We build rack-and-pinion feed axes for indexing machines and want one ready-to-bolt drive for them.
Please design an AC servo motor with gearbox and pinion.

1. Volume: 3,000 a year.
2. Rating: 300 W at 3,000 rpm motor speed. The controller expects five motor turns to one output turn: 600 rpm and 4.6 Nm continuous, 14 Nm peak.
3. Rack: straight teeth, module 2.5, 20 degrees, 20 mm wide. Its pitch line lies 23.75 mm from the output axis and its middle 29.5 mm ahead of the mounting face. Peak tooth force is 590 N.
4. Mounting: a 60 mm bore and four M5 threads on a 75 mm circle. The drive goes in from behind with its pinion fitted.
5. Room, without cable plugs: 310 mm behind the mounting face and 60 mm ahead of it. From the output axis, 45 mm to three sides and 90 mm to the fourth, where both connectors face.
6. Mass: at most 6.5 kg.
7. Play at the output: at most 10 arcmin. Position steps at the rack: at most 0.01 mm.
8. Position is known at power-up without a homing run, and survives a one-hour battery change.
9. The motor must be exchangeable alone, on our standard face: 70 mm pilot, four M5 on a 90 mm circle, 11 mm shaft ending 30 mm from the face, 4 mm key.
10. Amplifier: 129 V three-phase, 1.9 A continuous, 5.7 A peak; 5 V and a 3.6 V battery for the position sensor, read over BiSS C. Our cables fit MS3102A receptacles 14S-2 and 20-29.
11. Surroundings: IP44, indoors to 40 °C, still air. The axis is horizontal and needs no holding with power off.
12. Maker: a motor and gear workshop. It hobs and hardens gears with stock hobs, but cannot grind tooth flanks or nitride.

The designer's answer:

## What the rack and the motor ask

The motor gives 300 W / 314 rad/s = 0.95 Nm rated. Three times the current gives about 2.9 Nm peak. Through 5:1 at 97 % tooth efficiency, that is 4.6 and 14 Nm at the output. Nothing is left for the drag of the two lip seals, so before release it must be measured and the stator and rotor packs, still 50 mm long in the model below, lengthened to make it up. That costs mass, voltage and some of the 310 - 275 = 35 mm to spare behind.

The rack's distance sets a 47.5 mm pitch circle: 19 teeth of module 2.5. Peak tooth force is 14 Nm / 23.75 mm = 590 N, or 630 N along the pressure line.

## Fitting 5:1 into a narrow room

| Choice | Option | Result |
|---|---|---|
| Gearing | Planetary, coaxial | Chosen: three meshes share the load |
| | Offset pair of gears | The room lets the motor shift 90 - 77 = 13 mm toward the connectors and 45 - 38 = 7 mm sideways, so the shafts are under 15 mm apart; the small gear is under 5 mm across and takes over 1.1 kN at peak on one mesh |
| | Right-angle gearing | A 161 mm motor lies across a 135 mm room |
| Motor joint | Hollow shaft clamped on the motor shaft | Chosen |
| | Sun cut on the motor shaft | No longer the standard 11 mm shaft |
| Position | Optical absolute disc and turn counter | Chosen |
| | Incremental disc | Needs a homing run |
| | Magnet and angle chip alone | An error of 0.3° is 0.025 mm at the rack, over two of the steps asked for |

The order along the axis is pinion, output housing, gear housing, adapter, motor, encoder. The adapter carries the standard motor face, so motor and reducer part there.

## Small teeth that nobody will grind

Sun 24, planets 36 and ring 96 give 1 + 96/24 = 5. Three planets space evenly, because (24 + 96)/3 is whole. Module 0.5 keeps the ring inside a 72 mm square housing.

At peak each sun mesh carries 2.9 Nm / 6 mm / 3 = 161 N. Tooth bending is 161/(10 × 0.5 × 0.34) = 95 MPa. Contact stress, with a factor of 473 for steel teeth at 20 degrees, is 473 × √(161/(10 × 12) × (1 + 24/36)) = 710 MPa at the sun and 473 × √(161/(10 × 18) × (1 − 36/96)) = 354 MPa at the ring. Sun and planets are therefore case-hardened. The ring can stay at 300 HB, which bears about 700 MPa, be broached in that state and see no quench.

Each mesh has 0.024 mm of play, which is 0.024/15 rad = 5.5 arcmin at the output. The planets' needles add 0.01/15 rad = 2.3 arcmin. Both registers of the gear housing are 0.01 mm tight, so that sun, ring and carrier share one axis.

## Holding an overhung pinion

The pinion's middle is 31 mm ahead of the front bearing's middle, and the bearings are 31.5 mm apart. The front one carries 630 × 62.5/31.5 = 1.25 kN. Two 32004 taper roller bearings, back to back, are each rated over 20 kN. Deep-groove bearings would carry this too, but give more under a tilting load. A nut sets the tapers free of play.

Bending in the 20 mm seat at the front bearing is 630 × 31 / 785 = 25 MPa. Carrier and output shaft are one forging. A 5 mm key drives the pinion: 14 Nm / 8 mm over 20 × 2 mm is 44 MPa. The pinion's tips are cut to 50.5 mm; with a full-depth rack about 1.5 tooth pairs still share contact. The 59.5 mm seal cover and the pinion both pass the machine's 60 mm bore.

## A motor cooled by its own skin

The stator has a 36 mm bore and is 50 mm long. Rated torque asks 0.95/(2π × 0.018² × 0.05) = 9 kPa of shear at the bore, modest for surface magnets without a fan. Twelve slots with ten poles cog 60 times a turn, against 24 with eight poles, and so more weakly. The air gap over the magnets' glass tape is 0.5 mm.

Twelve coils of 0.56 ohm at 1.9 A lose 24 W cold. The stator is shrunk into a grooved aluminium frame, which passes this heat to the air and the flange.

The rotor runs in a fixed 6202 and a 6201 that slides against a wave washer.

## Clamping the motor shaft through a closed case

An M5 screw at 6 Nm pulls about 6 kN. With friction of 0.1 on 11 mm that holds roughly 6 Nm, against 2.9 peak, and the key stands behind it. The key lies in the slit that lets the hollow shaft close. A 12 mm hole, 17 mm beside the axis, admits the hex key; a push-in cap closes it.

## Knowing the position after a night off

One motor turn moves the rack 29.8 mm. The disc's 256 lines, each divided by 32, give 8,192 steps of 0.0036 mm. Two further tracks make the angle absolute. A second chip counts turns over a magnet in the shaft's end and draws about 10 µA from the battery. A 0.047 F capacitor then drops 0.8 V in an hour. In the model the main board still carries only connectors and the lamp: the chips that divide and count, and this capacitor, must be added.

An Oldham disc with springy blades joins the encoder to the motor shaft without play.

## Pieces, materials and processes

| Pieces | Material | Process and what it asks |
|---|---|---|
| Frame | 6063-T6 | Extruded, sawn, bored; one section throughout |
| Motor flange, rear bracket, connector box, encoder housing | A380 | Die-cast, machined; draft and even walls |
| Stator and rotor laminations | M400-50A | Stamped from 0.5 mm sheet, interlocked |
| End insulators, slot wedges | PBT-GF30 V0 | Moulded |
| Holder ring; coupling disc | PBT-GF30; acetal | Moulded |
| Slot liners; box gasket | PET; NBR | Steel-rule die |
| Rotor shaft, carrier plate, seal cover, nut, pinion | C45 | Turned; pinion hobbed; its teeth and the nut's seal track induction-hardened |
| Balancing plates | Brass C360 | Turned |
| Encoder base; shaft | 6061-T6; 303 | Turned |
| Adapter | 6061-T6 | Extruded bar, turned, anodised |
| Input shaft; clamp ring | 42CrMo4; 7075-T6 | Turned, slit |
| Sun, planets | 16MnCr5 | Hobbed, 0.15 mm case; bore and shank ground true to the teeth |
| Gear housing | 42CrMo4 | Turned, broached |
| Carrier | 42CrMo4 | Upset-forged, machined; pin holes reamed with its plate |
| Output housing | Ductile iron | Sand-cast round one core |
| Three boards | FR4 | Etched |

Bearings, seals, magnets, chips, connectors and screws are bought.

## Leads, earth and seals

A board on the stator joins the coils in star. Three leads run from a latched plug on it, through a 14 mm hole in the frame, to the power receptacle. The fourth pin earths the frame on a bare metal seat. Seven wires join the encoder's main board to its receptacle. Leads have 60 mm to spare, so receptacles are plugged before they are screwed down.

Two lip seals and O-rings close the reducer. Flat gaskets close the connectors and their box.

## Building it and taking it apart

Shrink in the wound stator, add flange and rotor, then rear bracket, power box and encoder. In the reducer, fit the planets to the carrier, mount it in the output housing, set the nut, then add cover, gear housing and adapter, and fill with grease. Push the motor in, tighten its four screws, then the clamp, and fit the pinion.

To change a motor, pull the cap, loosen the clamp and take out four M5 screws through the frame's corner channels.

## Check against the brief

| Need | Verdict |
|---|---|
| 3,000 a year | Met in the choice of processes; not costed |
| 300 W, 5:1, 600 rpm, 4.6 and 14 Nm | Ratio and speed met by calculation; torque not met, as 4.6 and 14 Nm leave out seal drag; to be tested with longer packs |
| Rack, 590 N | Met: 19 teeth, 20 mm wide, middle at 29.5 mm; tooth bending is 590/(20 × 2.5 × 0.31) = 38 MPa, against about 200 for C45 in fatigue |
| Mounting from behind | Met: largest piece ahead of the pilot is 59.5 mm |
| Room | Met: 275 mm behind, 50.5 ahead; 39.5 mm to the side at the filling plug, 77 to the connector's top |
| 6.5 kg | Under 6 kg estimated; to be weighed |
| 10 arcmin | 7.8 nominal; the other 2.2, or 0.0096 mm at the planets' pins, must cover all errors of teeth, bores and pins. That sum is to be worked out, and the play to be tested |
| 0.01 mm steps | 0.0036 mm by calculation, once the chip that divides is on the main board |
| Position kept for an hour | Not shown yet: 3.6 - 0.8 = 2.8 V is left, so a counter chip that runs on this must be chosen; to be tested |
| Motor exchange | Met: pilot, circle, shaft and key as asked |
| Amplifier and cables | Receptacles met; the chip that divides, still to be added, must also send BiSS C; voltage and current at rated torque to be tested, and the coils' 50 turns changed if either is over |
| IP44 | To be tested: the frame's end joints have spigots but no rings; they and the motor face need a sealing compound first |
| 40 °C, still air | To be tested: at 120 °C the copper loses 24 × 1.39 = 33 W, and iron loss is still to be added; if winding or encoder runs too hot, the packs must grow |
| No holding | Met; there is no brake, so a vertical axis needs its own |
| Workshop limits | Met: no ground flanks, no nitriding |

The weak spot is the unground teeth. Hardening can distort them and use up the margin in play, so gear sets need a roll test. Carrier and plate are reamed together and must stay a marked pair.

design.py (build123d, millimetres) builds the pieces and their assembly, and ends with product, the parts list, where each made piece names the folder of its shop programs. Its other words: bodies: what moves as one, the first standing still; joins: how the copies of a body hold; joints: a tree, each at 0 in the pose drawn; couples: gears, screws, belts and cables; cables: drawn only; order: each copy with the way it comes from, and how far; show: about six seconds of the product at work; stands: false if it is held, hung or bolted down; mounted: what a wall, door or bench holds; part_of: the larger machine; in_place: wound, tied or threaded where it sits; carries: the load of its use; yearly: how many are made in a year; spec: the ratings, loads, sizes and flows of such a product; drives: what moves each axis; tolerances: datums, sizes and fits that matter, by piece. Part 1 of 3:

FILE: design.py
"""AC servo motor, 300 W, with a 5:1 planetary reducer and a spur pinion.

The axis runs along x and the motor's mounting face is x = 0. A piece on the axis has its own z
along the axis toward the encoder, and its own y upward.
"""
from functools import cache
from math import acos, atan2, cos, degrees, pi, radians, sin, sqrt, tan

from build123d import *


# ---------------------------------------------------------------- fits and standard sizes
SLIP = 0.03  # a spigot is this much under its bore
SEAT = 0.01  # a k5 bearing seat or spigot is this much over the bore
PIN_PRESS, PRESS, SHRINK_FIT = 0.02, 0.03, 0.09
BOND, FLOAT = 0.02, 0.02  # play for retaining compound, and for the bearing that slides
EDGE = 0.5  # lead-in chamfer
DRAFT, CORE_DRAFT, CORE_R = 0.6, 2, 0.6
STOCK = 0.5  # on the machined faces of die castings
PITCH = {2: 0.4, 3: 0.5, 4: 0.7, 5: 0.8, 10: 1, 20: 1}  # M10 and M20 are fine threads
CLEAR = {2: 2.4, 3: 3.4, 4: 4.5, 5: 5.5}
SOCKET_HEAD = {2: (3.8, 1.5), 3: (5.5, 2.5), 4: (7, 3), 5: (8.5, 4)}  # ISO 4762: head, key
PAN_HEAD = {2: (4, 1.6), 3: (5.6, 2.4), 4: (8, 3.1)}  # ISO 7045: head, height
BUTTON_HEAD = {4: (7.6, 2.2, 2.5)}  # ISO 7380: head, height, key
SUNK_HEAD = 2.24  # ISO 10642: head over thread diameter
SPRING_WASHER = {3: (6.2, 0.8), 4: (7.6, 0.9), 5: (9.2, 1.2)}  # DIN 127: outside, thickness
COLLAR_WASHER = {4: (7, 1.2)}  # DIN 7980
PLAIN_WASHER = {3: (3.2, 7, 0.5), 5: (5.3, 10, 1)}  # ISO 7089: bore, outside, thickness
STAR_WASHER = (3.2, 6, 0.4)  # DIN 6798 A, pressed flat
B6202, B6201, B6004, B686 = (15, 35, 11), (12, 32, 10), (20, 42, 12), (6, 13, 5)
B32004, CUP_W = (20, 42, 15), 12
GASKET_T, GASKET_GAP, GASKET_HOLE = 1, 0.8, 3.2
ORING_CORD, ORING_STEP, ORING_W = 1.5, 2.3, 2.1
SMALL_CORD, SMALL_STEP, SMALL_W = 1, 1.6, 1.4
LEAD_ANGLE, SEAT_LEAD, NUT_LEAD = 20, 1.2, 0.6  # the lead-ins of ISO 3601-2 for the nut's O-ring, and their lengths

# ---------------------------------------------------------------- motor case
SQUARE, CORNER_D = 76, 100
AXIS_Z = SQUARE / 2
PILOT_D, PILOT_H, MOUNT_PCD = 70, 3, 90
FLANGE_T, MOUNT_SEAT = 16, 14
TIE_X, TIE_Y, TIE_DEPTH = 21, 33.5, 13  # M4 screws at both ends of the frame
TIE_POCKET_W, TIE_POCKET_DEPTH = 9, 11.5
RELIEF_AT, RELIEF_R = 25.2, 8
FRAME_L, BRACKET_T = 91, 6
FIN_PITCH, FIN_GAP = 5.3, 2.8
FIN_DEPTHS = (5, 4, 2, 1.5, 1.5, 1.5, 2, 4, 5)
SPIGOT_H, FRONT_REGISTER = 3, 67
FRONT_BEARING_Z, FRONT_LIP_D = 2, 26
FLANGE_CORE = (42, 65)
RIB_T, LIGHTENING_W, LIGHTENING_ENDS = 2.5, 5, ((29.5, 25), (33.5, 19))
HUB_D, HUB_L, BRACKET_CORE_D, BRACKET_CORE_Z, BRACKET_RIB = 39, 8.5, 62, 2, 7
REAR_BEARING_Z, WAVE_GAP = -8, 1.5
REAR_SPIGOT_D, REAR_SPIGOT_H, REAR_CORE_D = 43.5, 4, 37
MOUNT_D, MOUNT_H, ENCODER_PILOT, MOUNT_SCREW_Z, MOUNT_SCREW_ANGLES = 30, 10, 20, 13, (0, 90)
DOWEL, DOWEL_AT = (2, 6), (0, -12.5)  # clocks the encoder
PLUG_HOLE_X, PLUG_HOLE_D, EARTH_X, EARTH_Y = 94.5, 14, 83, 0
BARE_D, BARE_DEPTH = 6.5, 0.2  # seats of bright metal, which earth the frame and the connector box
LABEL_X, LABEL = 42.7, (24.5, 29, 0.1)
X_FRAME = FLANGE_T
X_BRACKET = X_FRAME + FRAME_L
X_HOUSING = X_BRACKET + BRACKET_T

# ---------------------------------------------------------------- stator and rotor
SLOTS, POLES, TOOTH_START = 12, 10, 75  # with crowned magnets, this pair cogs by under 1 % of the rated torque
STATOR_D, STATOR_BORE, YOKE_D = 68, 36, 60
TOOTH_W, SLOT_MOUTH, SHOE_R, SHOE_BACK = 5, 2.2, 18.9, 19.8
SHEET, LAYERS = 0.5, 100
STACK = SHEET * LAYERS
X_STACK = 31
PEG_D, PEG_R, PEG_H = 2, 30.8, 1.5
INTERLOCK_D, INTERLOCK_H, ROTOR_INTERLOCK_R = 2, 0.3, 11.4  # half-sheared pegs, by which the dies press the sheets into packs
NOTCH_W, NOTCH_DEPTH, STATOR_SCREW_X = 3.2, 1, 78  # a set screw in this notch clocks the stator and holds it when the frame is hot
INSULATOR_T, INSULATOR_H, INSULATOR_WALL, INSULATOR_D = 2, 8, 1.2, 65
CHEEK_T, CHEEK_H, TERMINAL_R, TERMINAL, TERMINAL_DEPTH = 2.4, 6.5, (19.7, 29.8), (1.2, 8), 4
BOARD_PEG, BOARD_PEG_R, BOARD_PEG_ANGLES = (1.6, 3.5), 31.1, (30, 180, 270)  # unevenly spaced, so that the board goes on one way only
FILM, WEDGE_AT, WEDGE_T, SEPARATOR_T, SEPARATOR_TO = 0.25, 20.7, 1.1, 1.2, 29.1
LINER_L = STACK + 2 * INSULATOR_T  # liners and wedges stand out of the stack, for creepage
COIL_FROM, COIL_TO, NEEDLE_LANE, WIRE_D = 21, 28.4, 2, 0.55  # the wire, over its enamel, fills 58 % of a coil's section
LINK_BOARD_D, LINK_BOARD_BORE, BOARD_T = 66, 35, 1.6
POWER_SOCKET_Y, POWER_PITCH, POWER_PEG, LEAD_D = 23, 3, (3, 4.32), 1.6  # Molex Micro-Fit 3.0
SHAFT_D, SHAFT_OUT, MOTOR_KEY, MOTOR_KEY_X = 11, 30, (4, 12), -13.5
CORE_BORE, CORE_SEAT, CORE_D, ROTOR_RIB = 17, 17.05, 28.6, (1, 0.8)
MAGNET_D, MAGNET_ARC, MAGNET_EDGE, MAGNET_L, GLUE, TAPE_T = 34.6, 31, 2.2, 49, 0.04, 0.2
PLATE_T, PLATE_RECESS = 3, (26, 0.5)
TANG_W, TANG_H, TANG_EDGE, X_TANG = 2.5, 4, 0.4, 110
COUPLING_D, COUPLING_L, COUPLING_GAP = 10, 9.4, 0.4  # end play at each tang
BLADE_T, BLADE_LEAN, COUPLING_PINCH = 0.9, 0.15, 0.09  # a blade springs back by the pinch, and holds its tang on the stiff jaw with about 9 N

# ---------------------------------------------------------------- connectors
POWER_X, BOX_W, BOX_H, BOX_WALL, BOX_BOSS = 89, 32, 20.5, 2.5, 3.4
FOOT_D, FOOT_H, FOOT_HOLE = 5.4, GASKET_GAP + BARE_DEPTH, 5.8  # the box stands on the frame through its gasket
ENCODER_X, TOWER_W, TOWER_TOP, TOWER_FOOT = 141, 40, 52, 19
TOWER_WALL, TOWER_FLOOR, TOWER_THREAD = 3.5, 12.5, 7
# MS3102A box receptacles: flange, hole spacing, thread, threads an inch, shell height, bore, rear barrel
SHELL_14S = dict(flange=30.2, holes=23, thread=22.2, tpi=20, height=14.4, bore=17.4, rear=19)
SHELL_20 = dict(flange=38.1, holes=29.4, thread=31.75, tpi=18, height=18.8, bore=27.6, rear=25.4)
SHELL_FLANGE_T, SHELL_REAR, SHELL_PLAY, INSERT_TOP = 2.6, 8, 0.6, 4
PIN_D, CUP_L, POWER_PIN_H, ENCODER_PIN_H = 1.6, 3, 13.8, 14.6
POWER_PIN_PITCH, PIN_RINGS = 4.5, ((8.6, 12), (4.2, 5))
Z_BOX = SQUARE + GASKET_GAP
Z_POWER = Z_BOX + BOX_H + GASKET_GAP
Z_ENCODER = AXIS_Z + TOWER_TOP + GASKET_GAP

# ---------------------------------------------------------------- encoder
CAN_D, CAN_L, CAN_R, CAN_WALL, STEP_TOP, BLEND_R = 47.5, 46, 4, 2, 28, 6
CAN_SCREW_R, CAN_SCREW_ANGLES, CAN_THREAD = 28, (57, 123, 270), 6  # two long screws under the tower and one in an ear
EAR_D, EAR_T, LONG_SEAT, LONG_CBORE, LEDGE_AT, LEDGE_TOP = 7.4, 3, 44, 6.5, 12.2, 27
ENCODER_D, BASE_H, BASE_SPIGOT_L, BASE_BOSS_D, BASE_SEAT_Z = 38, 6.7, 6, 15, -2.7
ENCODER_SHIM = (11, B686[1], 0.2)  # between the outer rings, picked to set the disc's gap; it leaves the inner rings room for their preload
ENCODER_SPAN = B686[2] + ENCODER_SHIM[2]
DETECTOR_T, HOLDER_GAP, HOLDER_WALL, HOLDER_SKIRT = 1, 12, 1, 2.5
POST_R, POST_D, HOLDER_RIB = 16.3, 5, 1.4
DISC_D, DISC_T, DISC_GAP, TRACK_R = 26, 1, 0.4, 11  # the tracks face the sensor across this gap
SENSOR_W, SENSOR_H = 5, 0.9  # optoQFN32
DISC_Z = BASE_H + DETECTOR_T + SENSOR_H + DISC_GAP
LAMP_D, LAMP_L, LAMP_RIM, LAMP_SEAT, LAMP_BOSS = 4.7, 5.2, (5.4, 0.4), 8.6, (8, 5)  # TO-46
TURN_MAGNET, TURN_MAGNET_SEAT, TURN_MAGNET_GAP = (4, 4), 3, 0.5  # under the main board's turn counter
HEADER_X, HEADER_PITCH, HEADER_PIN = 16, 1.27, 0.4
HEADER_PINS = (8, 7)  # unlike counts, so that the boards go together one way only
SOCKET_Y, SOCKET_PINS, SOCKET_PITCH = 11, 7, 2  # JST PH
X_BASE = X_HOUSING + MOUNT_H
X_DETECTOR = X_BASE + BASE_H
X_HOLDER = X_DETECTOR + DETECTOR_T
X_MAIN_BOARD = X_HOLDER + HOLDER_GAP

# ---------------------------------------------------------------- reducer
ADAPTER_T, CAP_X, CAP_Y, CAP_HOLE, CAP_D, CAP_H = 23, -15, 17, 12, 17, 2.2
CAP_RIB = 0.4
GEAR_SQUARE, GEAR_CORNER_D, GEAR_L, NECK_L, NECK_D = 72, 92, 37.5, 4.5, 63
CASE_PCD, CASE_THREAD = 80, 14
NOSE_D, NOSE_L, REGISTER_D, REGISTER_L = 50, 22.5, 64, 6
CHAMBER_D, ADAPTER_SCREW_AT, ADAPTER_SEAT = 52, (32, 23.5), -13
GEAR_SPIGOT_D, GEAR_SPIGOT_L, RING_FROM, RING_TO = 56, 4.5, -40, -27
INPUT_SEAL, OUTPUT_SEAL, X_INPUT_BEARING = (25, 35, 5), (28, 38, 7), -42
INPUT_FRONT, INPUT_REAR, CLAMP_BORE, CLAMP_D, CLAMP_W, CLAMP_SLIT = -45, -6, 16, 46, 11, 1.5
CLAMP_SEAT, CLAMP_NOTCH = 8, 12.5
MODULE, SUN, PLANET, RING, PLANETS, BACKLASH = 0.5, 24, 36, 96, 3, 0.012  # with the needles' play, 7.8 arcmin at the output
RATIO = 1 + RING / SUN
ORBIT = MODULE * (SUN + PLANET) / 2
SUN_W, SUN_SHANK, SUN_GAP, X_SUN_SHOULDER, SUN_TIP, KNURL = 11, 10, 0.5, -37, (8, 5), 0.05
PLANET_W, NEEDLE_D, NEEDLE_L, THRUST, PLANET_PIN, PIN_DEPTH = 10, 1.5, 9.8, (8, 14, 0.5), (8, 22), 7
PIN_OVER, NEEDLE_PLAY = 0.01, 0.01  # the pins are m6, and the planets' bores are ground to suit
RACE_D = PLANET_PIN[0] + PIN_OVER + 2 * NEEDLE_D + NEEDLE_PLAY
X_CARRIER, CARRIER_D, CARRIER_T, POST_H, CARRIER_PLATE_T = -62, 45, 10, 11.2, 4
WINDOW_D, SUN_ROOM_D, POST_SCREW_R = 21, 16, 16.5
SUN_RECESS = 0.8  # in the carrier's floor, so that the sun runs clear wherever the input shaft is clamped
OUT_L, FRONT_LUG_T, REAR_LUG_T, OUT_PILOT, OUT_PILOT_L, OUT_PCD = 48.5, 6, 7, 60, 9.5, 75
WEB_HALF, WAIST_AT, WAIST_R, CAST_R, CAST_DRAFT, LUG_STOCK = 11.5, 18, 14, 2.5, 1, 0.8
SPOT_D, SPOT_AT = 50, 56  # the seats behind the lugs are arcs of this circle
PLUG_X, PLUG_AF, PLUG_HEAD, PLUG_RECESS, PLUG_THREAD = -101, 14, 4, (18, 1.5), 8
X_FRONT_CONE, X_REAR_CONE = -119.5, -88
COVER_D, COVER_T, COVER_SPIGOT, COVER_PCD = 59.5, 6, 3, 51
NUT_L, NUT_AF, NUT_FLAT_L, NUT_THREAD, NUT_SCREW_Z, RELIEF_W = 13, 23, 3.5, 4.5, 2.2, 2
NUT_NOSE, NUT_CONE = (25.3, 4), 25  # the lead-in of DIN 3760 for a 28 mm seal
OUT_SHAFT_D, OUT_SHAFT_L, OUT_KEY, KEYWAY_TOP = 16, 30, (5, 25), 10.3  # DIN 6885
PINION_MODULE, PINION_TEETH, PINION_D = 2.5, 19, 50.5
PINION_W, PINION_BACKLASH = 20, 0.1
PINION_HUB_D, PINION_HUB_L, X_PINION = 36, 11, -133
X_GEAR = -ADAPTER_T
X_OUT = X_GEAR - GEAR_L - NECK_L - OUT_L
X_COVER = X_OUT - OUT_PILOT_L
X_CLAMP = CAP_X - CLAMP_W / 2
X_NUT = X_FRONT_CONE - NUT_L


# ================================================================ helpers
def polar(r, angle):
    return r * cos(radians(angle)), r * sin(radians(angle))


def circle_of(r, count, start=0):
    return [polar(r, start + 360 * k / count) for k in range(count)]


def corners(x, y):
    return [(x, y), (-x, y), (-x, -y), (x, -y)]


def steps(z, *runs, bore=False, edge=EDGE):
    """A turned contour as (diameter, z) points from z through (diameter, end) runs; its outer edges are chamfered."""
    side, points = -1 if bore else 1, []
    for k, (d, end) in enumerate(runs):
        before, after = (runs[j][0] if 0 <= j < len(runs) else d - side * 99 for j in (k - 1, k + 1))
        lead, tail = (max(0, min(edge, side * (d - other) / 4, (end - z) / 4)) for other in (before, after))
        points += [(d - side * 2 * lead, z), (d, z + lead)] if lead else [(d, z)]
        points += [(d, end - tail), (d - side * 2 * tail, end)] if tail else [(d, end)]
        z = end
    return points


def spigot(z, *runs, edge=EDGE):
    """A contour that ends against a face, and so has no chamfer there."""
    return steps(z, *runs, edge=edge)[:-2] + [runs[-1]]


def rear_spigot(z, d, end):
    """A spigot that stands out from a face at z."""
    return [(d, z)] + steps(z, (d, end))[2:]


def lead_step(length):
    """What an O-ring's lead-in of that length takes off a diameter."""
    return 2 * length * tan(radians(LEAD_ANGLE))


def half_section(outside, inside=None):
    """The section between two turned contours, to revolve about z; without the inner one it reaches the axis."""
    inside = inside or [(0, outside[0][1]), (0, outside[-1][1])]
    with BuildSketch(Plane.XZ) as section:
        with BuildLine():
            Polyline([(d / 2, z) for d, z in outside + inside[::-1]], close=True)
        make_face()
    return section.sketch


def turned_away(contour):
    """The section of all that lies outside a turned contour."""
    return half_section([(200, contour[0][1]), (200, contour[-1][1])], contour)


def groove_section(d, z, width, to_d):
    small, large = sorted((d, to_d))
    return half_section([(large, z), (large, z + width)], [(small, z), (small, z + width)])


def drilled_depth(size, thread):
    return thread + 2.5 * PITCH[size]


def drill_point(d):
    return d / 2 / tan(radians(70))


@cache
def tapped_hole(size, thread):
    """A blind tapped hole that runs from z = 0 toward -z."""
    core, depth = size - PITCH[size], drilled_depth(size, thread)
    with BuildPart() as hole:
        revolve(half_section([(0, -depth - drill_point(core)), (core, -depth), (core, -thread), (size, -thread), (size, 0)], [(0, 0)]), Axis.Z)
    return hole.part


def places(points, z, down=False):
    """Places on the plane z, looking up or down."""
    return [Pos(x, y, z) * Rot(180 * down, 0, 0) for x, y in points]


def square_with_corners(side, corner_d, z=0):
    with BuildSketch(Plane.XY.offset(z)) as outline:
        Rectangle(side, side)
        Circle(corner_d / 2, mode=Mode.INTERSECT)
    return outline.sketch


def corner_reliefs(z=0):
    """The four channels that let a key reach the mounting screws."""
    with BuildSketch(Plane.XY.offset(z)) as reliefs:
        with PolarLocations((RELIEF_AT + 15) * sqrt(2), 4, 45):
            RectangleRounded(30, 30, RELIEF_R, rotation=45)
    return reliefs.sketch


def frame_outline(z=0):
    with BuildSketch(Plane.XY.offset(z)) as outline:
        Rectangle(SQUARE, SQUARE)
        add(corner_reliefs(), mode=Mode.SUBTRACT)
    return outline.sketch


def disc(d, z=0):
    with BuildSketch(Plane.XY.offset(z)) as outline:
        Circle(d / 2)
    return outline.sketch


def spots(points, d, z=0):
    with BuildSketch(Plane.XY.offset(z)) as circles:
        with Locations(points):
            Circle(d / 2)
    return circles.sketch


def sector_pockets(bore, d, rib, angles, z):
    """A ring of cored pockets with ribs between them."""
    with BuildSketch(Plane.XY.offset(z)) as pockets:
        Circle(d / 2)
        Circle(bore / 2, mode=Mode.SUBTRACT)
        with Locations([Rot(0, 0, a) for a in angles]):
            Rectangle(d, rib, align=(Align.MIN, Align.CENTER), mode=Mode.SUBTRACT)
        fillet(pockets.vertices().filter_by(lambda v: abs(v.Y) > 0.01), 2)
    return pockets.sketch


def cross_opening(width, holes, boss_r, plane=Plane.XY):
    """A square opening that leaves a boss round each corner screw."""
    with BuildSketch(plane) as opening:
        Rectangle(width, width)
        with GridLocations(holes + width, holes + width, 2, 2):
            RectangleRounded(width + 2 * boss_r, width + 2 * boss_r, boss_r, mode=Mode.SUBTRACT)
        fillet(opening.vertices().filter_by(lambda v: max(abs(v.X), abs(v.Y)) > width / 2 - 0.01), 1.2)
    return opening.sketch


def flank(module, teeth, thickness, r_from, r_to, count=3):
    """(radius, half angle in degrees) along a 20 degree involute flank; thickness is on the pitch circle."""
    pitch_r = module * teeth / 2
    base_r = pitch_r * cos(radians(20))
    involute = lambda r: tan(acos(min(1, base_r / r))) - acos(min(1, base_r / r))
    start = max(r_from, base_r)
    radii = [start + (r_to - start) * k / (count - 1) for k in range(count)]
    return [(r, degrees(thickness / 2 / pitch_r + involute(pitch_r) - involute(r))) for r in radii]


def toothed(teeth, points, root_r, z=0):
    """A gear's outline from one flank, with a tooth on +x."""
    (foot_r, foot), (tip_r, tip), pitch = points[0], points[-1], 360 / teeth
    with BuildSketch(Plane.XY.offset(z)) as outline:
        with BuildLine():
            for a in (k * pitch for k in range(teeth)):
                for side in (-1, 1):
                    curve = [polar(r, a + side * half) for r, half in points]
                    ThreePointArc(*curve) if len(curve) == 3 else Spline(*curve)
                ThreePointArc(polar(tip_r, a - tip), polar(tip_r, a), polar(tip_r, a + tip))
                if foot_r > root_r + 0.01:
                    gap = pitch / 2 - foot
                    root = [(foot_r, -gap), (root_r + (foot_r - root_r) * 0.3, -gap * 0.8), (root_r, 0), (root_r + (foot_r - root_r) * 0.3, gap * 0.8), (foot_r, gap)]
                    Spline(*[polar(r, a + pitch / 2 + b) for r, b in root])
                else:
                    ThreePointArc(polar(root_r, a + foot), polar(root_r, a + pitch / 2), polar(root_r, a + pitch - foot))
        make_face()
    return outline.sketch


def spur_outline(module, teeth, backlash, tip_d=None, count=3):
    root_r, tip_r = module * (teeth / 2 - 1.25), (tip_d or module * (teeth + 2)) / 2
    return toothed(teeth, flank(module, teeth, pi * module / 2 - backlash, root_r, tip_r, count), root_r)


TIES = corners(TIE_X, TIE_Y)
MOUNT_HOLES = circle_of(MOUNT_PCD / 2, 4, 45)
CAN_SCREWS = [polar(CAN_SCREW_R, a) for a in CAN_SCREW_ANGLES]
LONG_SCREWS, EAR_SCREWS = CAN_SCREWS[:2], CAN_SCREWS[2:]
POSTS = circle_of(POST_R, 4, 45)
PEGS = circle_of(PEG_R, 4, TOOTH_START)
STATOR_INTERLOCKS, ROTOR_INTERLOCKS = circle_of(PEG_R, 4, TOOTH_START + 360 / SLOTS), circle_of(ROTOR_INTERLOCK_R, POLES // 2)
BOARD_PEGS = [polar(BOARD_PEG_R, a) for a in BOARD_PEG_ANGLES]
TOOTH_ANGLES = [TOOTH_START + 360 * k / SLOTS for k in range(SLOTS)]
HALF_SLOT = 180 / SLOTS
TERMINALS = [polar(r, a) for a in TOOTH_ANGLES for r in TERMINAL_R]
POWER_PADS = [(k * POWER_PITCH, POWER_SOCKET_Y) for k in (-1, 0, 1)]
BOX_SCREWS = corners(SHELL_14S["holes"] / 2, SHELL_14S["holes"] / 2)
TOWER_SCREWS = corners(SHELL_20["holes"] / 2, SHELL_20["holes"] / 2)
ADAPTER_SCREWS = corners(*ADAPTER_SCREW_AT)
CASE_SCREWS = circle_of(CASE_PCD / 2, 4, 45)
OUT_HOLES = circle_of(OUT_PCD / 2, 4, 45)
COVER_SCREWS = circle_of(COVER_PCD / 2, 4, 45)
PLANET_PINS = circle_of(ORBIT, PLANETS, 90)
POST_SCREWS = circle_of(POST_SCREW_R, PLANETS, 30)
HEADERS = [[(side * HEADER_X, side * (k - (max(HEADER_PINS) - 1) / 2) * HEADER_PITCH) for k in range(count)] for side, count in zip((1, -1), HEADER_PINS)]
HEADER_HOLES = HEADERS[0] + HEADERS[1]
SOCKET = [((k - (SOCKET_PINS - 1) / 2) * SOCKET_PITCH, SOCKET_Y) for k in range(SOCKET_PINS)]
LAMP_LEGS = [(side * 1.27, -TRACK_R) for side in (-1, 1)]
POWER_PINS = corners(POWER_PIN_PITCH / 2, POWER_PIN_PITCH / 2)
ENCODER_PINS = [p for r, count in PIN_RINGS for p in circle_of(r, count, 180)]

# ================================================================ motor case
FLANGE_END = FLANGE_T + SPIGOT_H
FLANGE_PILOT = spigot(-PILOT_H, (PILOT_D - SLIP, 0))
FLANGE_SPIGOT = rear_spigot(FLANGE_T, FRONT_REGISTER - SLIP, FLANGE_END)
FLANGE_BORE = steps(-PILOT_H, (FRONT_LIP_D, FRONT_BEARING_Z), (B6202[1], FLANGE_END), bore=True)
FLANGE_GROOVE = (37, FRONT_BEARING_Z + B6202[2], 1.6)  # DIN 472, 35: diameter, start, width


@cache
def flange_front_cores():
    """The screw pockets and, the leads of the mounting holes and the pockets that keep the walls even."""
    front = -PILOT_H - 2
    with BuildPart() as cores:
        with BuildSketch(Plane.XY.offset(TIE_POCKET_DEPTH)):
            with Locations([(x, y + 5 * (1 if y > 0 else -1)) for x, y in TIES]):
                SlotCenterToCenter(10, TIE_POCKET_W, rotation=90)
        extrude(amount=front - TIE_POCKET_DEPTH, taper=-CORE_DRAFT)
        with BuildSketch(Plane.XY.offset(-2 * STOCK)):
            with Locations(MOUNT_HOLES):
                Circle(CLEAR[5] / 2 - 0.2)
            for start, end in zip(*(corners(*point) for point in LIGHTENING_ENDS)):
                SlotCenterPoint((Vector(start) + end) / 2, end, LIGHTENING_W)
        extrude(amount=TIE_POCKET_DEPTH, taper=CORE_DRAFT)
        extrude(sector_pockets(*FLANGE_CORE, RIB_T, range(0, 360, 60), front), FLANGE_T - front, taper=CORE_DRAFT)
        fillet(cores.edges().filter_by(lambda e: e.bounding_box().min.Z > 0), CORE_R)
        # the pilot stays whole, so that no water runs from a pocket into the adapter
        revolve(half_section([(PILOT_D + 0.2, front), (PILOT_D + 0.8, FLANGE_T)], [(PILOT_D - 4, front), (PILOT_D - 4, FLANGE_T)]), Axis.Z, mode=Mode.SUBTRACT)
    return cores.part


@cache
def flange_casting():
    with BuildPart() as casting:
        extrude(square_with_corners(SQUARE, CORNER_D, -STOCK), FLANGE_T + 2 * STOCK, taper=DRAFT)
        extrude(disc(PILOT_D + 2 * STOCK, -STOCK), -PILOT_H, taper=CORE_DRAFT)
        extrude(disc(FRONT_REGISTER + 2 * STOCK, FLANGE_T + STOCK), SPIGOT_H, taper=CORE_DRAFT)
        extrude(corner_reliefs(MOUNT_SEAT), SPIGOT_H, taper=-CORE_DRAFT, mode=Mode.SUBTRACT)
        add(flange_front_cores(), mode=Mode.SUBTRACT)
        top = FLANGE_END + STOCK
        extrude(disc(B6202[1] - STOCK, top), FRONT_BEARING_Z + STOCK - top, taper=2.4, mode=Mode.SUBTRACT)
    return casting.part


def make_motor_flange():
    with BuildPart() as flange:
        add(flange_casting())
        extrude(disc(200, -PILOT_H), -2, mode=Mode.SUBTRACT)
        extrude(disc(200, FLANGE_END), 2, mode=Mode.SUBTRACT)
        for section in (turned_away(FLANGE_PILOT), turned_away(FLANGE_SPIGOT), half_section(FLANGE_BORE), groove_section(*FLANGE_GROOVE, 30)):
            revolve(section, Axis.Z, mode=Mode.SUBTRACT)
        with Locations(MOUNT_HOLES):
            Hole(CLEAR[5] / 2)
        with Locations(TIES):
            Hole(CLEAR[4] / 2)
    return flange.part


FRAME_BORE = [(FRONT_REGISTER + 2 * EDGE, 0), (FRONT_REGISTER, EDGE), (FRONT_REGISTER, X_STACK - X_FRAME),
              (STATOR_D, X_STACK - X_FRAME), (STATOR_D, FRAME_L - EDGE), (STATOR_D + 2 * EDGE, FRAME_L)]
FRAME_TOP = Plane((0, SQUARE / 2, -X_FRAME), x_dir=(0, 0, 1), z_dir=(0, 1, 0))  # its x and y are the product's
BARE_SEATS = [(POWER_X + x, y) for x, y in BOX_SCREWS] + [(EARTH_X, EARTH_Y)]
FRAME_TOP_TAPS = BARE_SEATS + [(STATOR_SCREW_X, 0)]


def frame_section():
    """The outside of the extrusion, with its cooling grooves."""
    with BuildSketch() as section:
        add(frame_outline())
        for k, depth in enumerate(FIN_DEPTHS):
            with Locations([(side * SQUARE / 2, (k - len(FIN_DEPTHS) // 2) * FIN_PITCH) for side in (-1, 1)]):
                RectangleRounded(2 * depth, FIN_GAP, 0.8, mode=Mode.SUBTRACT)
        fillet(section.vertices().filter_by(lambda v: max(abs(v.X), abs(v.Y)) > SQUARE / 2 - 0.01), 0.4)
    return section.sketch


def make_frame():
    with BuildPart() as frame:
        extrude(frame_section(), FRAME_L)
        revolve(half_section(FRAME_BORE), Axis.Z, mode=Mode.SUBTRACT)
        with Locations(places(TIES, FRAME_L) + places(TIES, 0, down=True)):
            add(tapped_hole(4, TIE_DEPTH), mode=Mode.SUBTRACT)
        with BuildSketch(FRAME_TOP):  # under the connector box
            with Locations((PLUG_HOLE_X, 0)):
                Circle(PLUG_HOLE_D / 2)
            with Locations(FRAME_TOP_TAPS):
                Circle(3 / 2)
        extrude(amount=-12, mode=Mode.SUBTRACT)
        with BuildSketch(FRAME_TOP):
            with Locations(BARE_SEATS):
                Circle(BARE_D / 2)
        extrude(amount=-BARE_DEPTH, mode=Mode.SUBTRACT)
    return frame.part


BRACKET_END = BRACKET_T + MOUNT_H
BRACKET_FRONT_SPIGOT = spigot(-SPIGOT_H, (STATOR_D - SLIP, 0))
BRACKET_REAR_SPIGOT = rear_spigot(BRACKET_T, REAR_SPIGOT_D - SLIP, BRACKET_T + REAR_SPIGOT_H)
BRACKET_BORE = steps(-HUB_L, (B6201[1] + FLOAT, REAR_BEARING_Z + B6201[2] + WAVE_GAP), (ENCODER_PILOT, BRACKET_END), bore=True)
BRACKET_GROOVE = (REAR_SPIGOT_D - SMALL_STEP, BRACKET_T + 1, SMALL_W)


@cache
def bracket_casting():
    with BuildPart() as casting:
        extrude(frame_outline(-STOCK), BRACKET_T + 2 * STOCK, taper=1)
        # spigots, bearing hub and encoder mount
        extrude(disc(STATOR_D + 2 * STOCK, -STOCK), -SPIGOT_H, taper=CORE_DRAFT)
        extrude(sector_pockets(HUB_D + 1, BRACKET_CORE_D, BRACKET_RIB, CAN_SCREW_ANGLES, BRACKET_CORE_Z), -BRACKET_CORE_Z - SPIGOT_H - STOCK, taper=-CORE_DRAFT, mode=Mode.SUBTRACT)
        extrude(disc(HUB_D, -SPIGOT_H - STOCK), SPIGOT_H - HUB_L, taper=CORE_DRAFT)
        extrude(disc(B6201[1] - STOCK, -HUB_L - STOCK), BRACKET_BORE[2][1] + HUB_L, taper=1.5, mode=Mode.SUBTRACT)
        extrude(disc(REAR_SPIGOT_D + 2 * STOCK, BRACKET_T + STOCK), REAR_SPIGOT_H, taper=CORE_DRAFT)
        extrude(disc(REAR_CORE_D, BRACKET_T), MOUNT_H, taper=-CORE_DRAFT, mode=Mode.SUBTRACT)
        extrude(disc(MOUNT_D, BRACKET_T), MOUNT_H + STOCK, taper=CORE_DRAFT)
        extrude(disc(ENCODER_PILOT - STOCK, BRACKET_END + STOCK), -MOUNT_H - STOCK, taper=CORE_DRAFT, mode=Mode.SUBTRACT)
        for floor in (BRACKET_CORE_Z, BRACKET_T):
            fillet(casting.edges().filter_by_position(Axis.Z, floor - 0.01, floor + 0.01).filter_by(lambda e: e.bounding_box().size.Z < 0.01), CORE_R)
    return casting.part


def make_rear_bracket():
    with BuildPart() as bracket:
        add(bracket_casting())
        extrude(disc(200, -HUB_L), -2, mode=Mode.SUBTRACT)
        extrude(disc(200, BRACKET_END), 2, mode=Mode.SUBTRACT)
        for section in (turned_away(BRACKET_FRONT_SPIGOT), groove_section(HUB_D + 2, -SPIGOT_H - 2, 2, 200),
                        turned_away(BRACKET_REAR_SPIGOT), groove_section(MOUNT_D + 2, BRACKET_T + REAR_SPIGOT_H, 2, 200),
                        half_section(BRACKET_BORE), groove_section(*BRACKET_GROOVE, 60)):
            revolve(section, Axis.Z, mode=Mode.SUBTRACT)
        with Locations(TIES):
            Hole(CLEAR[4] / 2)
        with Locations(places(CAN_SCREWS, BRACKET_T)):
            add(tapped_hole(3, CAN_THREAD), mode=Mode.SUBTRACT)
        with Locations((*DOWEL_AT, BRACKET_END)):
            CounterBoreHole(DOWEL[0] / 2 - 0.1, DOWEL[0] / 2, DOWEL[1] / 2, DOWEL[1] / 2 + 0.6)
        for a in MOUNT_SCREW_ANGLES:
            with BuildSketch(Plane((0, 0, MOUNT_SCREW_Z), z_dir=(*polar(1, a), 0))):
                Circle(3 / 2)
            extrude(amount=MOUNT_D, mode=Mode.SUBTRACT)
    return bracket.part


BOX_HOLE = SHELL_14S["rear"] + SHELL_PLAY


@cache
def box_casting():
    with BuildPart() as casting:
        with BuildSketch():
            RectangleRounded(BOX_W + 0.4, BOX_W + 0.4, 1.2)
        extrude(amount=BOX_H, taper=DRAFT + 0.4)
        extrude(cross_opening(BOX_W - 2 * BOX_WALL, SHELL_14S["holes"], BOX_BOSS), BOX_H - BOX_WALL, taper=1.5, mode=Mode.SUBTRACT)
        fillet(casting.edges().group_by(Axis.Z)[-2], CORE_R)
        with BuildSketch():
            with Locations(BOX_SCREWS):
                Circle(FOOT_D / 2)
        extrude(amount=-FOOT_H - STOCK, taper=CORE_DRAFT)
    return casting.part


def make_connector_box():
    with BuildPart() as box:
        add(box_casting())
        split(bisect_by=Plane.XY.offset(-FOOT_H))
        Hole(BOX_HOLE / 2)
        with Locations(BOX_SCREWS):
            Hole(CLEAR[3] / 2)
    return box.part


def box_gasket_opening():
    return cross_opening(BOX_W - 6, SHELL_14S["holes"], 4.5)


def make_box_gasket():
    with BuildPart() as gasket:
        with BuildSketch():
            RectangleRounded(BOX_W, BOX_W, 1.2)
            add(box_gasket_opening(), mode=Mode.SUBTRACT)
            with Locations(BOX_SCREWS):
                Circle(FOOT_HOLE / 2, mode=Mode.SUBTRACT)
        extrude(amount=GASKET_T)
    return gasket.part


TOWER_Z = ENCODER_X - X_HOUSING
RIM_STOCK = 2
TOWER_END = TOWER_Z + TOWER_W / 2 + 1
STEP_CORE_D, STEP_CORE_DEPTH = 6, 13
CAN_REGISTER = [(REAR_SPIGOT_D + 2 * EDGE, 0), (REAR_SPIGOT_D, EDGE), (REAR_SPIGOT_D, REAR_SPIGOT_H + 1)]


def tower_plane(y):
    """A level plane through the tower; its x and y run as the product's."""
    return Plane((0, y, TOWER_Z), x_dir=(0, 0, 1), z_dir=(0, 1, 0))


@cache
def can_room():
    """The inside of the can, and the leads of the long screws' holes."""
    with BuildPart() as room:
        extrude(disc(REAR_SPIGOT_D - STOCK, -RIM_STOCK), RIM_STOCK + CAN_L - CAN_WALL, taper=0.9)
        fillet(room.edges().sort_by(Axis.Z)[-1], 2)
        with BuildSketch(Plane.XY.offset(-RIM_STOCK)):
            with Locations(LONG_SCREWS):
                Circle(STEP_CORE_D / 2)
        extrude(amount=RIM_STOCK + STEP_CORE_DEPTH, taper=CORE_DRAFT)
    return room.part


@cache
def tower_room():
    """The inside of the tower, which opens into the can."""
    with BuildPart() as room:
        extrude(cross_opening(TOWER_W - 2 * TOWER_WALL, SHELL_20["holes"], BOX_BOSS, tower_plane(TOWER_TOP + STOCK)), TOWER_FLOOR - TOWER_TOP - STOCK, taper=1.2)
        with BuildSketch(tower_plane(LEDGE_TOP)):  # ledges, which keep the long screws out of the sealed room
            with Locations([(0, side * (LEDGE_AT + 10)) for side in (-1, 1)]):
                Rectangle(2 * TOWER_W, 20)
        extrude(amount=-LEDGE_TOP, taper=-CORE_DRAFT, mode=Mode.SUBTRACT)
    return room.part


@cache
def housing_outside():
    with BuildPart() as outside:
        with BuildSketch(Plane.XY.offset(-RIM_STOCK - 1)) as outline:
            Circle(CAN_D / 2)
            Rectangle(TOWER_W, STEP_TOP - 1, align=(Align.CENTER, Align.MIN))
            fillet(outline.vertices().filter_by(lambda v: 1 < v.Y < TOWER_FOOT), BLEND_R)
        extrude(amount=RIM_STOCK + 1 + CAN_L, taper=DRAFT)
        fillet(outside.edges().group_by(Axis.Z)[-1], CAN_R)
        with BuildPart(mode=Mode.PRIVATE) as tower:
            with BuildSketch(tower_plane(TOWER_FOOT)):
                with Locations(((TOWER_W / 2 - TOWER_Z) / 2 - RIM_STOCK, 0)):
                    Rectangle(TOWER_Z + TOWER_W / 2 + 2 * RIM_STOCK + 0.8, TOWER_W + 0.8)
            extrude(amount=TOWER_TOP + STOCK - TOWER_FOOT, taper=DRAFT)
            with BuildSketch(tower_plane(STEP_TOP)):
                with Locations((-TOWER_W - 0.2, 0)):
                    Rectangle(TOWER_W, 2 * TOWER_W)
            extrude(amount=TOWER_TOP, taper=-DRAFT, mode=Mode.SUBTRACT)
            fillet(tower.edges().filter_by(lambda e: e.length > 20 and abs(e.tangent_at().Y) > 0.9), 1)
        add(tower.part)
        with BuildSketch(Plane.XY.offset(-RIM_STOCK - 1)):  # the ear
            with Locations((0, 3 - CAN_SCREW_R)):
                SlotCenterToCenter(6, EAR_D, rotation=90)
        extrude(amount=RIM_STOCK + 1 + EAR_T, taper=CORE_DRAFT)
        split(bisect_by=Plane.XY.offset(-RIM_STOCK))
    return outside.part


@cache
def housing_casting():
    with BuildPart() as casting:
        add(housing_outside())
        add(can_room(), mode=Mode.SUBTRACT)
        add(tower_room(), mode=Mode.SUBTRACT)
    return casting.part


def make_encoder_housing():
    with BuildPart() as housing:
        add(housing_casting())
        split(bisect_by=Plane.XY)
        split(bisect_by=tower_plane(TOWER_TOP), keep=Keep.BOTTOM)
        revolve(half_section(CAN_REGISTER), Axis.Z, mode=Mode.SUBTRACT)
        with Locations(places(EAR_SCREWS, EAR_T)):
            Hole(CLEAR[3] / 2, EAR_T)
        with Locations(places(LONG_SCREWS, TOWER_END)):
            CounterBoreHole(CLEAR[3] / 2, LONG_CBORE / 2, TOWER_END - LONG_SEAT, TOWER_END)
        with Locations([tower_plane(TOWER_TOP).location * Pos(x, y) for x, y in TOWER_SCREWS]):
            add(tapped_hole(3, TOWER_THREAD), mode=Mode.SUBTRACT)
    return housing.part


# ================================================================ stator and rotor
def beside_tooth(along, off):
    """A point of the slot on +x, given along the tooth below it and off that tooth's middle."""
    a = radians(-HALF_SLOT)
    return along * cos(a) - off * sin(a), along * sin(a) + off * cos(a)


def slot_side(inset=0):
    """The lower flank of the slot on +x, from the tooth's shoe to the yoke."""
    off = TOOTH_W / 2 + inset
    return beside_tooth(SHOE_BACK, off), beside_tooth(sqrt((YOKE_D / 2 - inset) ** 2 - off ** 2), off)


def stator_opening():
    """Bore and slots."""
    shoe, root = slot_side()
    with BuildSketch() as slot:
        with BuildLine():
            Polyline(root, shoe, (SHOE_R, -SLOT_MOUTH / 2), (STATOR_BORE / 2 - 1, -SLOT_MOUTH / 2), (STATOR_BORE / 2 - 1, 0))
            mirror(about=Plane.XZ)
            ThreePointArc(root, (YOKE_D / 2, 0), (root[0], -root[1]))
        make_face()
        fillet(slot.vertices().group_by(Axis.X)[-1], 0.4)
    with BuildSketch() as opening:
        Circle(STATOR_BORE / 2)
        with PolarLocations(0, SLOTS, TOOTH_START + HALF_SLOT):
            add(slot.sketch)
    return opening.sketch


def stator_outline():
    with BuildSketch() as outline:
        Circle((STATOR_D + SHRINK_FIT) / 2)
        with Locations((0, STATOR_D / 2)):
            RectangleRounded(NOTCH_W, 2 * NOTCH_DEPTH, 0.3, mode=Mode.SUBTRACT)
    return outline.sketch


def make_stator_lamination():
    with BuildPart() as lamination:
        with BuildSketch():
            add(stator_outline())
            add(stator_opening(), mode=Mode.SUBTRACT)
            with Locations(PEGS):
                Circle(PEG_D / 2, mode=Mode.SUBTRACT)
        extrude(amount=SHEET)
        extrude(spots(STATOR_INTERLOCKS, INTERLOCK_D, SHEET), INTERLOCK_H)
        extrude(spots(STATOR_INTERLOCKS, INTERLOCK_D - PIN_PRESS), INTERLOCK_H, mode=Mode.SUBTRACT)
    return lamination.part


COIL_HALF = TOOTH_W / 2 + FILM + 0.05


def make_end_insulator():
    """Two cheeks on each tooth hold the coil; at the rear they carry its terminals, and the wall carries the board."""
    inner, outer = (r - CHEEK_T / 2 for r in TERMINAL_R)
    wall = INSULATOR_D - 2 * INSULATOR_WALL
    lean = (INSULATOR_H - INSULATOR_T) * tan(radians(1)) * 2
    outward = (Align.MIN, Align.CENTER)
    with BuildPart() as insulator:
        with BuildSketch():
            Circle(INSULATOR_D / 2)
            Circle(YOKE_D / 2, mode=Mode.SUBTRACT)
            with PolarLocations(inner, SLOTS, TOOTH_START):
                Rectangle(wall / 2 - inner, TOOTH_W, align=outward)
        extrude(amount=INSULATOR_T)
        revolve(half_section([(INSULATOR_D, INSULATOR_T), (INSULATOR_D - lean, INSULATOR_H)], [(wall, INSULATOR_T), (wall + lean, INSULATOR_H)]), Axis.Z)
        with BuildSketch(Plane.XY.offset(INSULATOR_T)):
            for r, thickness in ((inner, CHEEK_T), (outer, wall / 2 + 0.5 - outer)):
                with PolarLocations(r, SLOTS, TOOTH_START):
                    Rectangle(thickness, TOOTH_W, align=outward)
        extrude(amount=CHEEK_H - INSULATOR_T, taper=1)
        with BuildSketch(Plane.XY.offset(INSULATOR_T)):
            with Locations([Rot(0, 0, a) * Pos(BOARD_PEG_R, 0) for a in BOARD_PEG_ANGLES]):
                Rectangle(BOARD_PEG[0] + 0.5, 3)
        extrude(amount=INSULATOR_H - INSULATOR_T, taper=1)
        extrude(spots(BOARD_PEGS, BOARD_PEG[0], INSULATOR_H), BOARD_PEG[1], taper=1)
        extrude(spots(PEGS, PEG_D - 0.2), -PEG_H)
        extrude(spots(STATOR_INTERLOCKS, INTERLOCK_D + 0.3), INTERLOCK_H + 0.2, mode=Mode.SUBTRACT)
        extrude(spots(TERMINALS, TERMINAL[0] - SEAT, CHEEK_H), -TERMINAL_DEPTH, mode=Mode.SUBTRACT)  # the pins' knurls cut their own way
    return insulator.part


LINER_R = 0.3
SHOE_SLOPE = Vector(SHOE_R, -SLOT_MOUTH / 2) - slot_side()[0]
LIP_ANGLE = 180 - HALF_SLOT - degrees(atan2(SHOE_SLOPE.Y, SHOE_SLOPE.X))


def liner_line(inset):
    """Half of the folded liner, at a depth into its film: lip at the mouth, corners at the shoe and the yoke, middle of the back."""
    off, setback = TOOTH_W / 2 + inset + 0.02, (inset + 0.02) * tan(radians(LIP_ANGLE / 2))
    back = slot_side()[1][0] - inset
    a = radians(HALF_SLOT)
    shoe = beside_tooth(SHOE_BACK + setback, off)
    lip = SHOE_SLOPE.normalized() * (SHOE_SLOPE.length - 0.2 - setback) + shoe
    return (lip.X, lip.Y), shoe, beside_tooth((back - off * sin(a)) / cos(a), off), (back, 0)


def make_slot_liner():
    """It runs on under both shoes, so the winding lies 2.5 mm or more from bare iron."""
    with BuildPart() as liner:
        with BuildSketch():
            with BuildLine():
                for inset, radius in ((0, LINER_R + FILM), (FILM, LINER_R)):
                    half = liner_line(inset)[:-1]
                    FilletPolyline(*half, *[(x, -y) for x, y in half[::-1]], radius=radius)
                for side in (1, -1):
                    Line(*[(liner_line(inset)[0][0], side * liner_line(inset)[0][1]) for inset in (0, FILM)])
            make_face()
        extrude(amount=LINER_L)
    return liner.part


def make_slot_wedge():
    """Its cap laps both lips of the liner, and its blade parts the two coils; z runs outward from the cap's back."""
    _, (x, y), _, _ = liner_line(FILM + 0.05)
    front = -y - (x - WEDGE_AT + WEDGE_T) * abs(SHOE_SLOPE.Y / SHOE_SLOPE.X)
    half = [(front, -WEDGE_T), (-y, x - WEDGE_AT), (-y + (WEDGE_AT - x) * tan(radians(HALF_SLOT)), 0)]
    with BuildPart() as wedge:
        with BuildSketch(Plane.XZ):
            Polygon(*half, *[(-u, z) for u, z in half[::-1]], align=None)
        extrude(amount=LINER_L / 2, both=True)
        with BuildSketch():
            Rectangle(SEPARATOR_T, LINER_L)
        extrude(amount=SEPARATOR_TO - WEDGE_AT, taper=DRAFT)
    return wedge.part


def make_coil():
    """Fifty turns round the tooth on +x; z = 0 is the middle of the stack, and each wire end is wrapped round a terminal at the rear."""
    length, wrap = LINER_L + 0.1, STACK / 2 + CHEEK_H + 0.05
    tails = [(COIL_FROM + WIRE_D, 0), (COIL_TO - WIRE_D, 0)]
    with BuildPart() as coil:
        for along in (COIL_FROM, COIL_TO):
            build = along * tan(radians(HALF_SLOT)) - NEEDLE_LANE / 2 / cos(radians(HALF_SLOT)) - COIL_HALF
            with BuildSketch(Plane.YZ.offset(along)):
                RectangleRounded(2 * (COIL_HALF + build), length + 2 * build, build + 1)
        loft()
        Box(3 * COIL_TO, 2 * COIL_HALF, length, mode=Mode.SUBTRACT)
        extrude(spots(tails, WIRE_D, length / 2 + 1), wrap - length / 2 - 1)
        with BuildSketch(Plane.XY.offset(wrap)):
            for r, (tail, _) in zip(TERMINAL_R, tails):
                with Locations(((r + tail) / 2, 0)):
                    Rectangle(abs(r - tail) + WIRE_D + 0.1, WIRE_D + 0.1)
                with Locations((r, 0)):
                    Circle(TERMINAL[0] / 2 + WIRE_D)
                    Circle(TERMINAL[0] / 2 + BOND, mode=Mode.SUBTRACT)
        extrude(amount=2 * WIRE_D)
    return coil.part


TERMINAL_HOLE, POWER_HOLE, BOARD_PEG_HOLE = TERMINAL[0] + 0.2, 1.02, BOARD_PEG[0] + 0.2


def make_connection_board():
    with BuildPart() as board:
        with BuildSketch():
            Circle(LINK_BOARD_D / 2)
            Circle(LINK_BOARD_BORE / 2, mode=Mode.SUBTRACT)
            for holes, d in ((TERMINALS, TERMINAL_HOLE), (POWER_PADS, POWER_HOLE), ([(0, POWER_SOCKET_Y + POWER_PEG[1])], POWER_PEG[0]), (BOARD_PEGS, BOARD_PEG_HOLE)):
                with Locations(holes):
                    Circle(d / 2, mode=Mode.SUBTRACT)
        extrude(amount=BOARD_T)
    return board.part


X_REAR_BEARING = X_BRACKET + REAR_BEARING_Z
X_CORE_SEAT = X_STACK - PLATE_T
ROTOR_SHAFT = steps(-SHAFT_OUT, (SHAFT_D - SEAT, -1.5), (B6202[0] + SEAT, FLANGE_GROOVE[1]), (20, X_CORE_SEAT), (CORE_SEAT, X_STACK + STACK + PLATE_T + 1),
                    (15, X_REAR_BEARING), (B6201[0] + SEAT, X_REAR_BEARING + B6201[2] + 0.5), (COUPLING_D, X_TANG + TANG_H), edge=0.4)
ROTOR_GROOVE = (14.3, FRONT_BEARING_Z - 1.1, 1.1)  # DIN 471, 15
MOTOR_KEY_DEPTH, OUT_KEY_DEPTH = 2.5, 3

def tang_cuts(tip, way):
    """Both flats of a tang that lies along x and ends at z = tip, with their lead-ins; way is 1 if it points to +z."""
    half, root = TANG_W / 2, tip - way * TANG_H
    with BuildPart() as cuts:
        with BuildSketch(Plane.YZ):
            with BuildLine():
                Polyline((half - TANG_EDGE, tip), (half, tip - way * TANG_EDGE), (half, root), (COUPLING_D, root), (COUPLING_D, tip), close=True)
            make_face()
        extrude(amount=COUPLING_D, both=True)
        mirror(about=Plane.XZ)
    return cuts.part


def make_rotor_shaft():
    with BuildPart() as shaft:
        revolve(half_section(ROTOR_SHAFT), Axis.Z)
        revolve(groove_section(*ROTOR_GROOVE, 20), Axis.Z, mode=Mode.SUBTRACT)
        with BuildSketch(Plane.YZ.offset(SHAFT_D / 2 - MOTOR_KEY_DEPTH)):
            with Locations((0, MOTOR_KEY_X)):
                SlotOverall(MOTOR_KEY[1], MOTOR_KEY[0], rotation=90)
        extrude(amount=5, mode=Mode.SUBTRACT)
        add(tang_cuts(X_TANG + TANG_H, 1), mode=Mode.SUBTRACT)
    return shaft.part


def rotor_outline():
    with BuildSketch() as outline:
        Circle(CORE_D / 2)
        with PolarLocations(CORE_D / 2, POLES, 180 / POLES):  # ribs that space the magnets
            RectangleRounded(2 * ROTOR_RIB[1], ROTOR_RIB[0], 0.3)
    return outline.sketch


def make_rotor_lamination():
    with BuildPart() as lamination:
        with BuildSketch():
            add(rotor_outline())
            Circle(CORE_BORE / 2, mode=Mode.SUBTRACT)
        extrude(amount=SHEET)
        extrude(spots(ROTOR_INTERLOCKS, INTERLOCK_D, SHEET), INTERLOCK_H)
        extrude(spots(ROTOR_INTERLOCKS, INTERLOCK_D - PIN_PRESS), INTERLOCK_H, mode=Mode.SUBTRACT)
    return lamination.part


BALANCE_OUTSIDE = steps(0, (MAGNET_D, PLATE_T), edge=0.3)
BALANCE_BORE = steps(0, PLATE_RECESS, (CORE_SEAT - PRESS, PLATE_T), bore=True, edge=0.3)  # the recess faces the pack and clears its interlocks


def make_balancing_plate():
    with BuildPart() as plate:
        revolve(half_section(BALANCE_OUTSIDE, BALANCE_BORE), Axis.Z)
    return plate.part


def make_magnet():
    """Its crown falls toward both edges, which makes the field a sine."""
    seat, edge = (polar(r, MAGNET_ARC / 2) for r in (CORE_D / 2 + GLUE, CORE_D / 2 + MAGNET_EDGE))
    with BuildPart() as magnet:
        with BuildSketch():
            with BuildLine():
                for (x, y), middle in ((seat, CORE_D / 2 + GLUE), (edge, MAGNET_D / 2)):
                    ThreePointArc((x, -y), (middle, 0), (x, y))
                for side in (1, -1):
                    Line(*[(x, side * y) for x, y in (seat, edge)])
            make_face()
        extrude(amount=MAGNET_L)
    return magnet.part


def coupling_slot(reach=COUPLING_D):
    """What the upper half of the disc lacks: the slot, with its lead-ins, and the room behind the blade."""
    top, grip = COUPLING_L / 2, (TANG_W - COUPLING_PINCH) / 2
    floor, back = top - TANG_H, grip + BLADE_LEAN + BLADE_T
    with BuildPart() as slot:
        with BuildSketch(Plane.YZ):
            Polygon((-grip - EDGE, top), (-grip, top - EDGE), (-grip, floor), (grip + BLADE_LEAN, floor), (grip, top - 0.7), (grip + TANG_EDGE, top), align=None)
            Polygon((back, floor), (COUPLING_D, floor), (COUPLING_D, top), (back - 0.05, top), align=None)
        extrude(amount=reach, both=True)
    return slot.part


def make_coupling_disc():
    """Oldham disc: two slots at right angles, each between a stiff jaw and a springy blade; z = 0 is its middle."""
    with BuildPart() as coupling:
        extrude(disc(COUPLING_D), COUPLING_L / 2, both=True, taper=DRAFT)
        with Locations(Rot(0, 0, 90), Rot(180, 0, 0)):
            add(coupling_slot(), mode=Mode.SUBTRACT)
    return coupling.part


# ================================================================ encoder
BASE_END = BASE_H + DETECTOR_T
BASE_OUTSIDE = steps(-BASE_SPIGOT_L, (ENCODER_PILOT - SLIP, 0), (ENCODER_D, BASE_H), (BASE_BOSS_D - 0.2, BASE_END + EDGE), edge=0.3)
BASE_BORE = steps(-BASE_SPIGOT_L, (11, BASE_SEAT_Z), (B686[1] + BOND, BASE_END + EDGE), bore=True, edge=0.3)
HEADER_RELIEF, DOWEL_HOLE = (13, 3.4, 1.5), DOWEL[0] + 0.1


def make_encoder_base():
    """A dowel clocks it in the bracket's mount and two set screws lock it; its angle to the poles is stored on the main board."""
    with BuildPart() as base:
        revolve(half_section(BASE_OUTSIDE, BASE_BORE), Axis.Z)
        with BuildSketch(Plane.XY.offset(BASE_H)):
            with Locations((HEADER_X, 0), (-HEADER_X, 0)):
                SlotOverall(*HEADER_RELIEF[:2], rotation=90)
        extrude(amount=-HEADER_RELIEF[2], mode=Mode.SUBTRACT)
        with Locations(POSTS):
            Hole(2 / 2)
        with Locations(DOWEL_AT):
            Hole(DOWEL_HOLE / 2)
    return base.part


ENCODER_TANG_Z = X_TANG + COUPLING_L + 2 * COUPLING_GAP - TANG_H - X_BASE
TURN_MAGNET_Z = X_MAIN_BOARD - X_BASE - TURN_MAGNET_GAP - TURN_MAGNET[1]
MAGNET_CUP_D = TURN_MAGNET[0] + 0.05
ENCODER_SHAFT = steps(ENCODER_TANG_Z, (B686[0] - BOND, BASE_SEAT_Z + ENCODER_SPAN + B686[2]), (7.6, DISC_Z - 1), (12, DISC_Z), (B686[0] - 0.05, TURN_MAGNET_Z + TURN_MAGNET_SEAT), edge=0.2)


def make_encoder_shaft():
    with BuildPart() as shaft:
        revolve(half_section(ENCODER_SHAFT), Axis.Z)
        add(tang_cuts(ENCODER_TANG_Z, -1), rotation=(0, 0, 90), mode=Mode.SUBTRACT)
        extrude(disc(MAGNET_CUP_D, TURN_MAGNET_Z), TURN_MAGNET_SEAT, mode=Mode.SUBTRACT)
    return shaft.part


HOLDER_BORE = ENCODER_D + 0.3
BOARD_HOLE, HEADER_HOLE, SOCKET_HOLE, LAMP_HOLE = 2.2, 0.65, 0.75, 0.7


def make_holder_ring():
    """Dust ring, with four posts between the boards and a boss for the lamp."""
    top, outer = HOLDER_GAP + BOARD_T, HOLDER_BORE + 2 * HOLDER_WALL
    lean = 2 * tan(radians(1))
    with BuildPart() as holder:
        revolve(half_section([(outer + lean * (HOLDER_SKIRT + top), -HOLDER_SKIRT), (outer, top)],
                             [(HOLDER_BORE, -HOLDER_SKIRT), (HOLDER_BORE - lean * (HOLDER_SKIRT + HOLDER_GAP), HOLDER_GAP), (HOLDER_BORE, HOLDER_GAP), (HOLDER_BORE, top)]), Axis.Z)
        for r, d, height, count, start in ((POST_R, POST_D, HOLDER_GAP, 4, 45), (TRACK_R, *LAMP_BOSS, 1, 270)):
            with BuildSketch(Plane.XY.offset(HOLDER_GAP)):
                with PolarLocations(r, count, start):
                    Circle(d / 2)
                    Rectangle(HOLDER_BORE / 2 + 0.4 - r, HOLDER_RIB, align=(Align.MIN, Align.CENTER))
            extrude(amount=-height, taper=1)
        with BuildSketch(Plane.XY.offset(HOLDER_GAP)):
            with Locations(POSTS):
                Circle(BOARD_HOLE / 2)
        extrude(amount=-HOLDER_GAP, taper=-1, mode=Mode.SUBTRACT)
        with Locations((0, -TRACK_R, HOLDER_GAP)):
            CounterBoreHole(LAMP_D / 2 + 0.05, LAMP_RIM[0] / 2 + 0.1, HOLDER_GAP - LAMP_SEAT, LAMP_BOSS[1])
    return holder.part


def make_detector_board():
    with BuildPart() as board:
        with BuildSketch():
            Circle(ENCODER_D / 2)
            Circle(BASE_BOSS_D / 2, mode=Mode.SUBTRACT)
            for holes, d in ((POSTS, BOARD_HOLE), (HEADER_HOLES, HEADER_HOLE)):
                with Locations(holes):
                    Circle(d / 2, mode=Mode.SUBTRACT)
        extrude(amount=DETECTOR_T)
    return board.part


def make_main_board():
    with BuildPart() as board:
        with BuildSketch():
            Circle(ENCODER_D / 2)
            for holes, d in ((POSTS, BOARD_HOLE), (HEADER_HOLES, HEADER_HOLE), (SOCKET, SOCKET_HOLE), (LAMP_LEGS, LAMP_HOLE)):
                with Locations(holes):
                    Circle(d / 2, mode=Mode.SUBTRACT)
        extrude(amount=BOARD_T)
    return board.part


# ================================================================ reducer
X_INPUT_SHOULDER = X_INPUT_BEARING + B6004[2]
X_INPUT_SEAL = X_INPUT_SHOULDER + 1
ADAPTER_FRONT = -ADAPTER_T - NOSE_L
ADAPTER_NOSE = spigot(ADAPTER_FRONT, (NOSE_D, -ADAPTER_T - REGISTER_L), (REGISTER_D + SEAT, -ADAPTER_T), edge=0.8)  # both spigots of the gear housing have no play, so sun, ring and carrier share one axis
ADAPTER_BORE = steps(ADAPTER_FRONT, (B6004[1], X_INPUT_SHOULDER), (INPUT_SEAL[1], X_INPUT_SEAL + INPUT_SEAL[2]), (28, -22), (CHAMBER_D, -PILOT_H - 0.5), (PILOT_D, 0), bore=True)
ADAPTER_GROOVE = (44.5, X_INPUT_BEARING - 1.85, 1.85)  # DIN 472, 42
MOUNT_THREAD, ADAPTER_CBORE = 12, 7.5
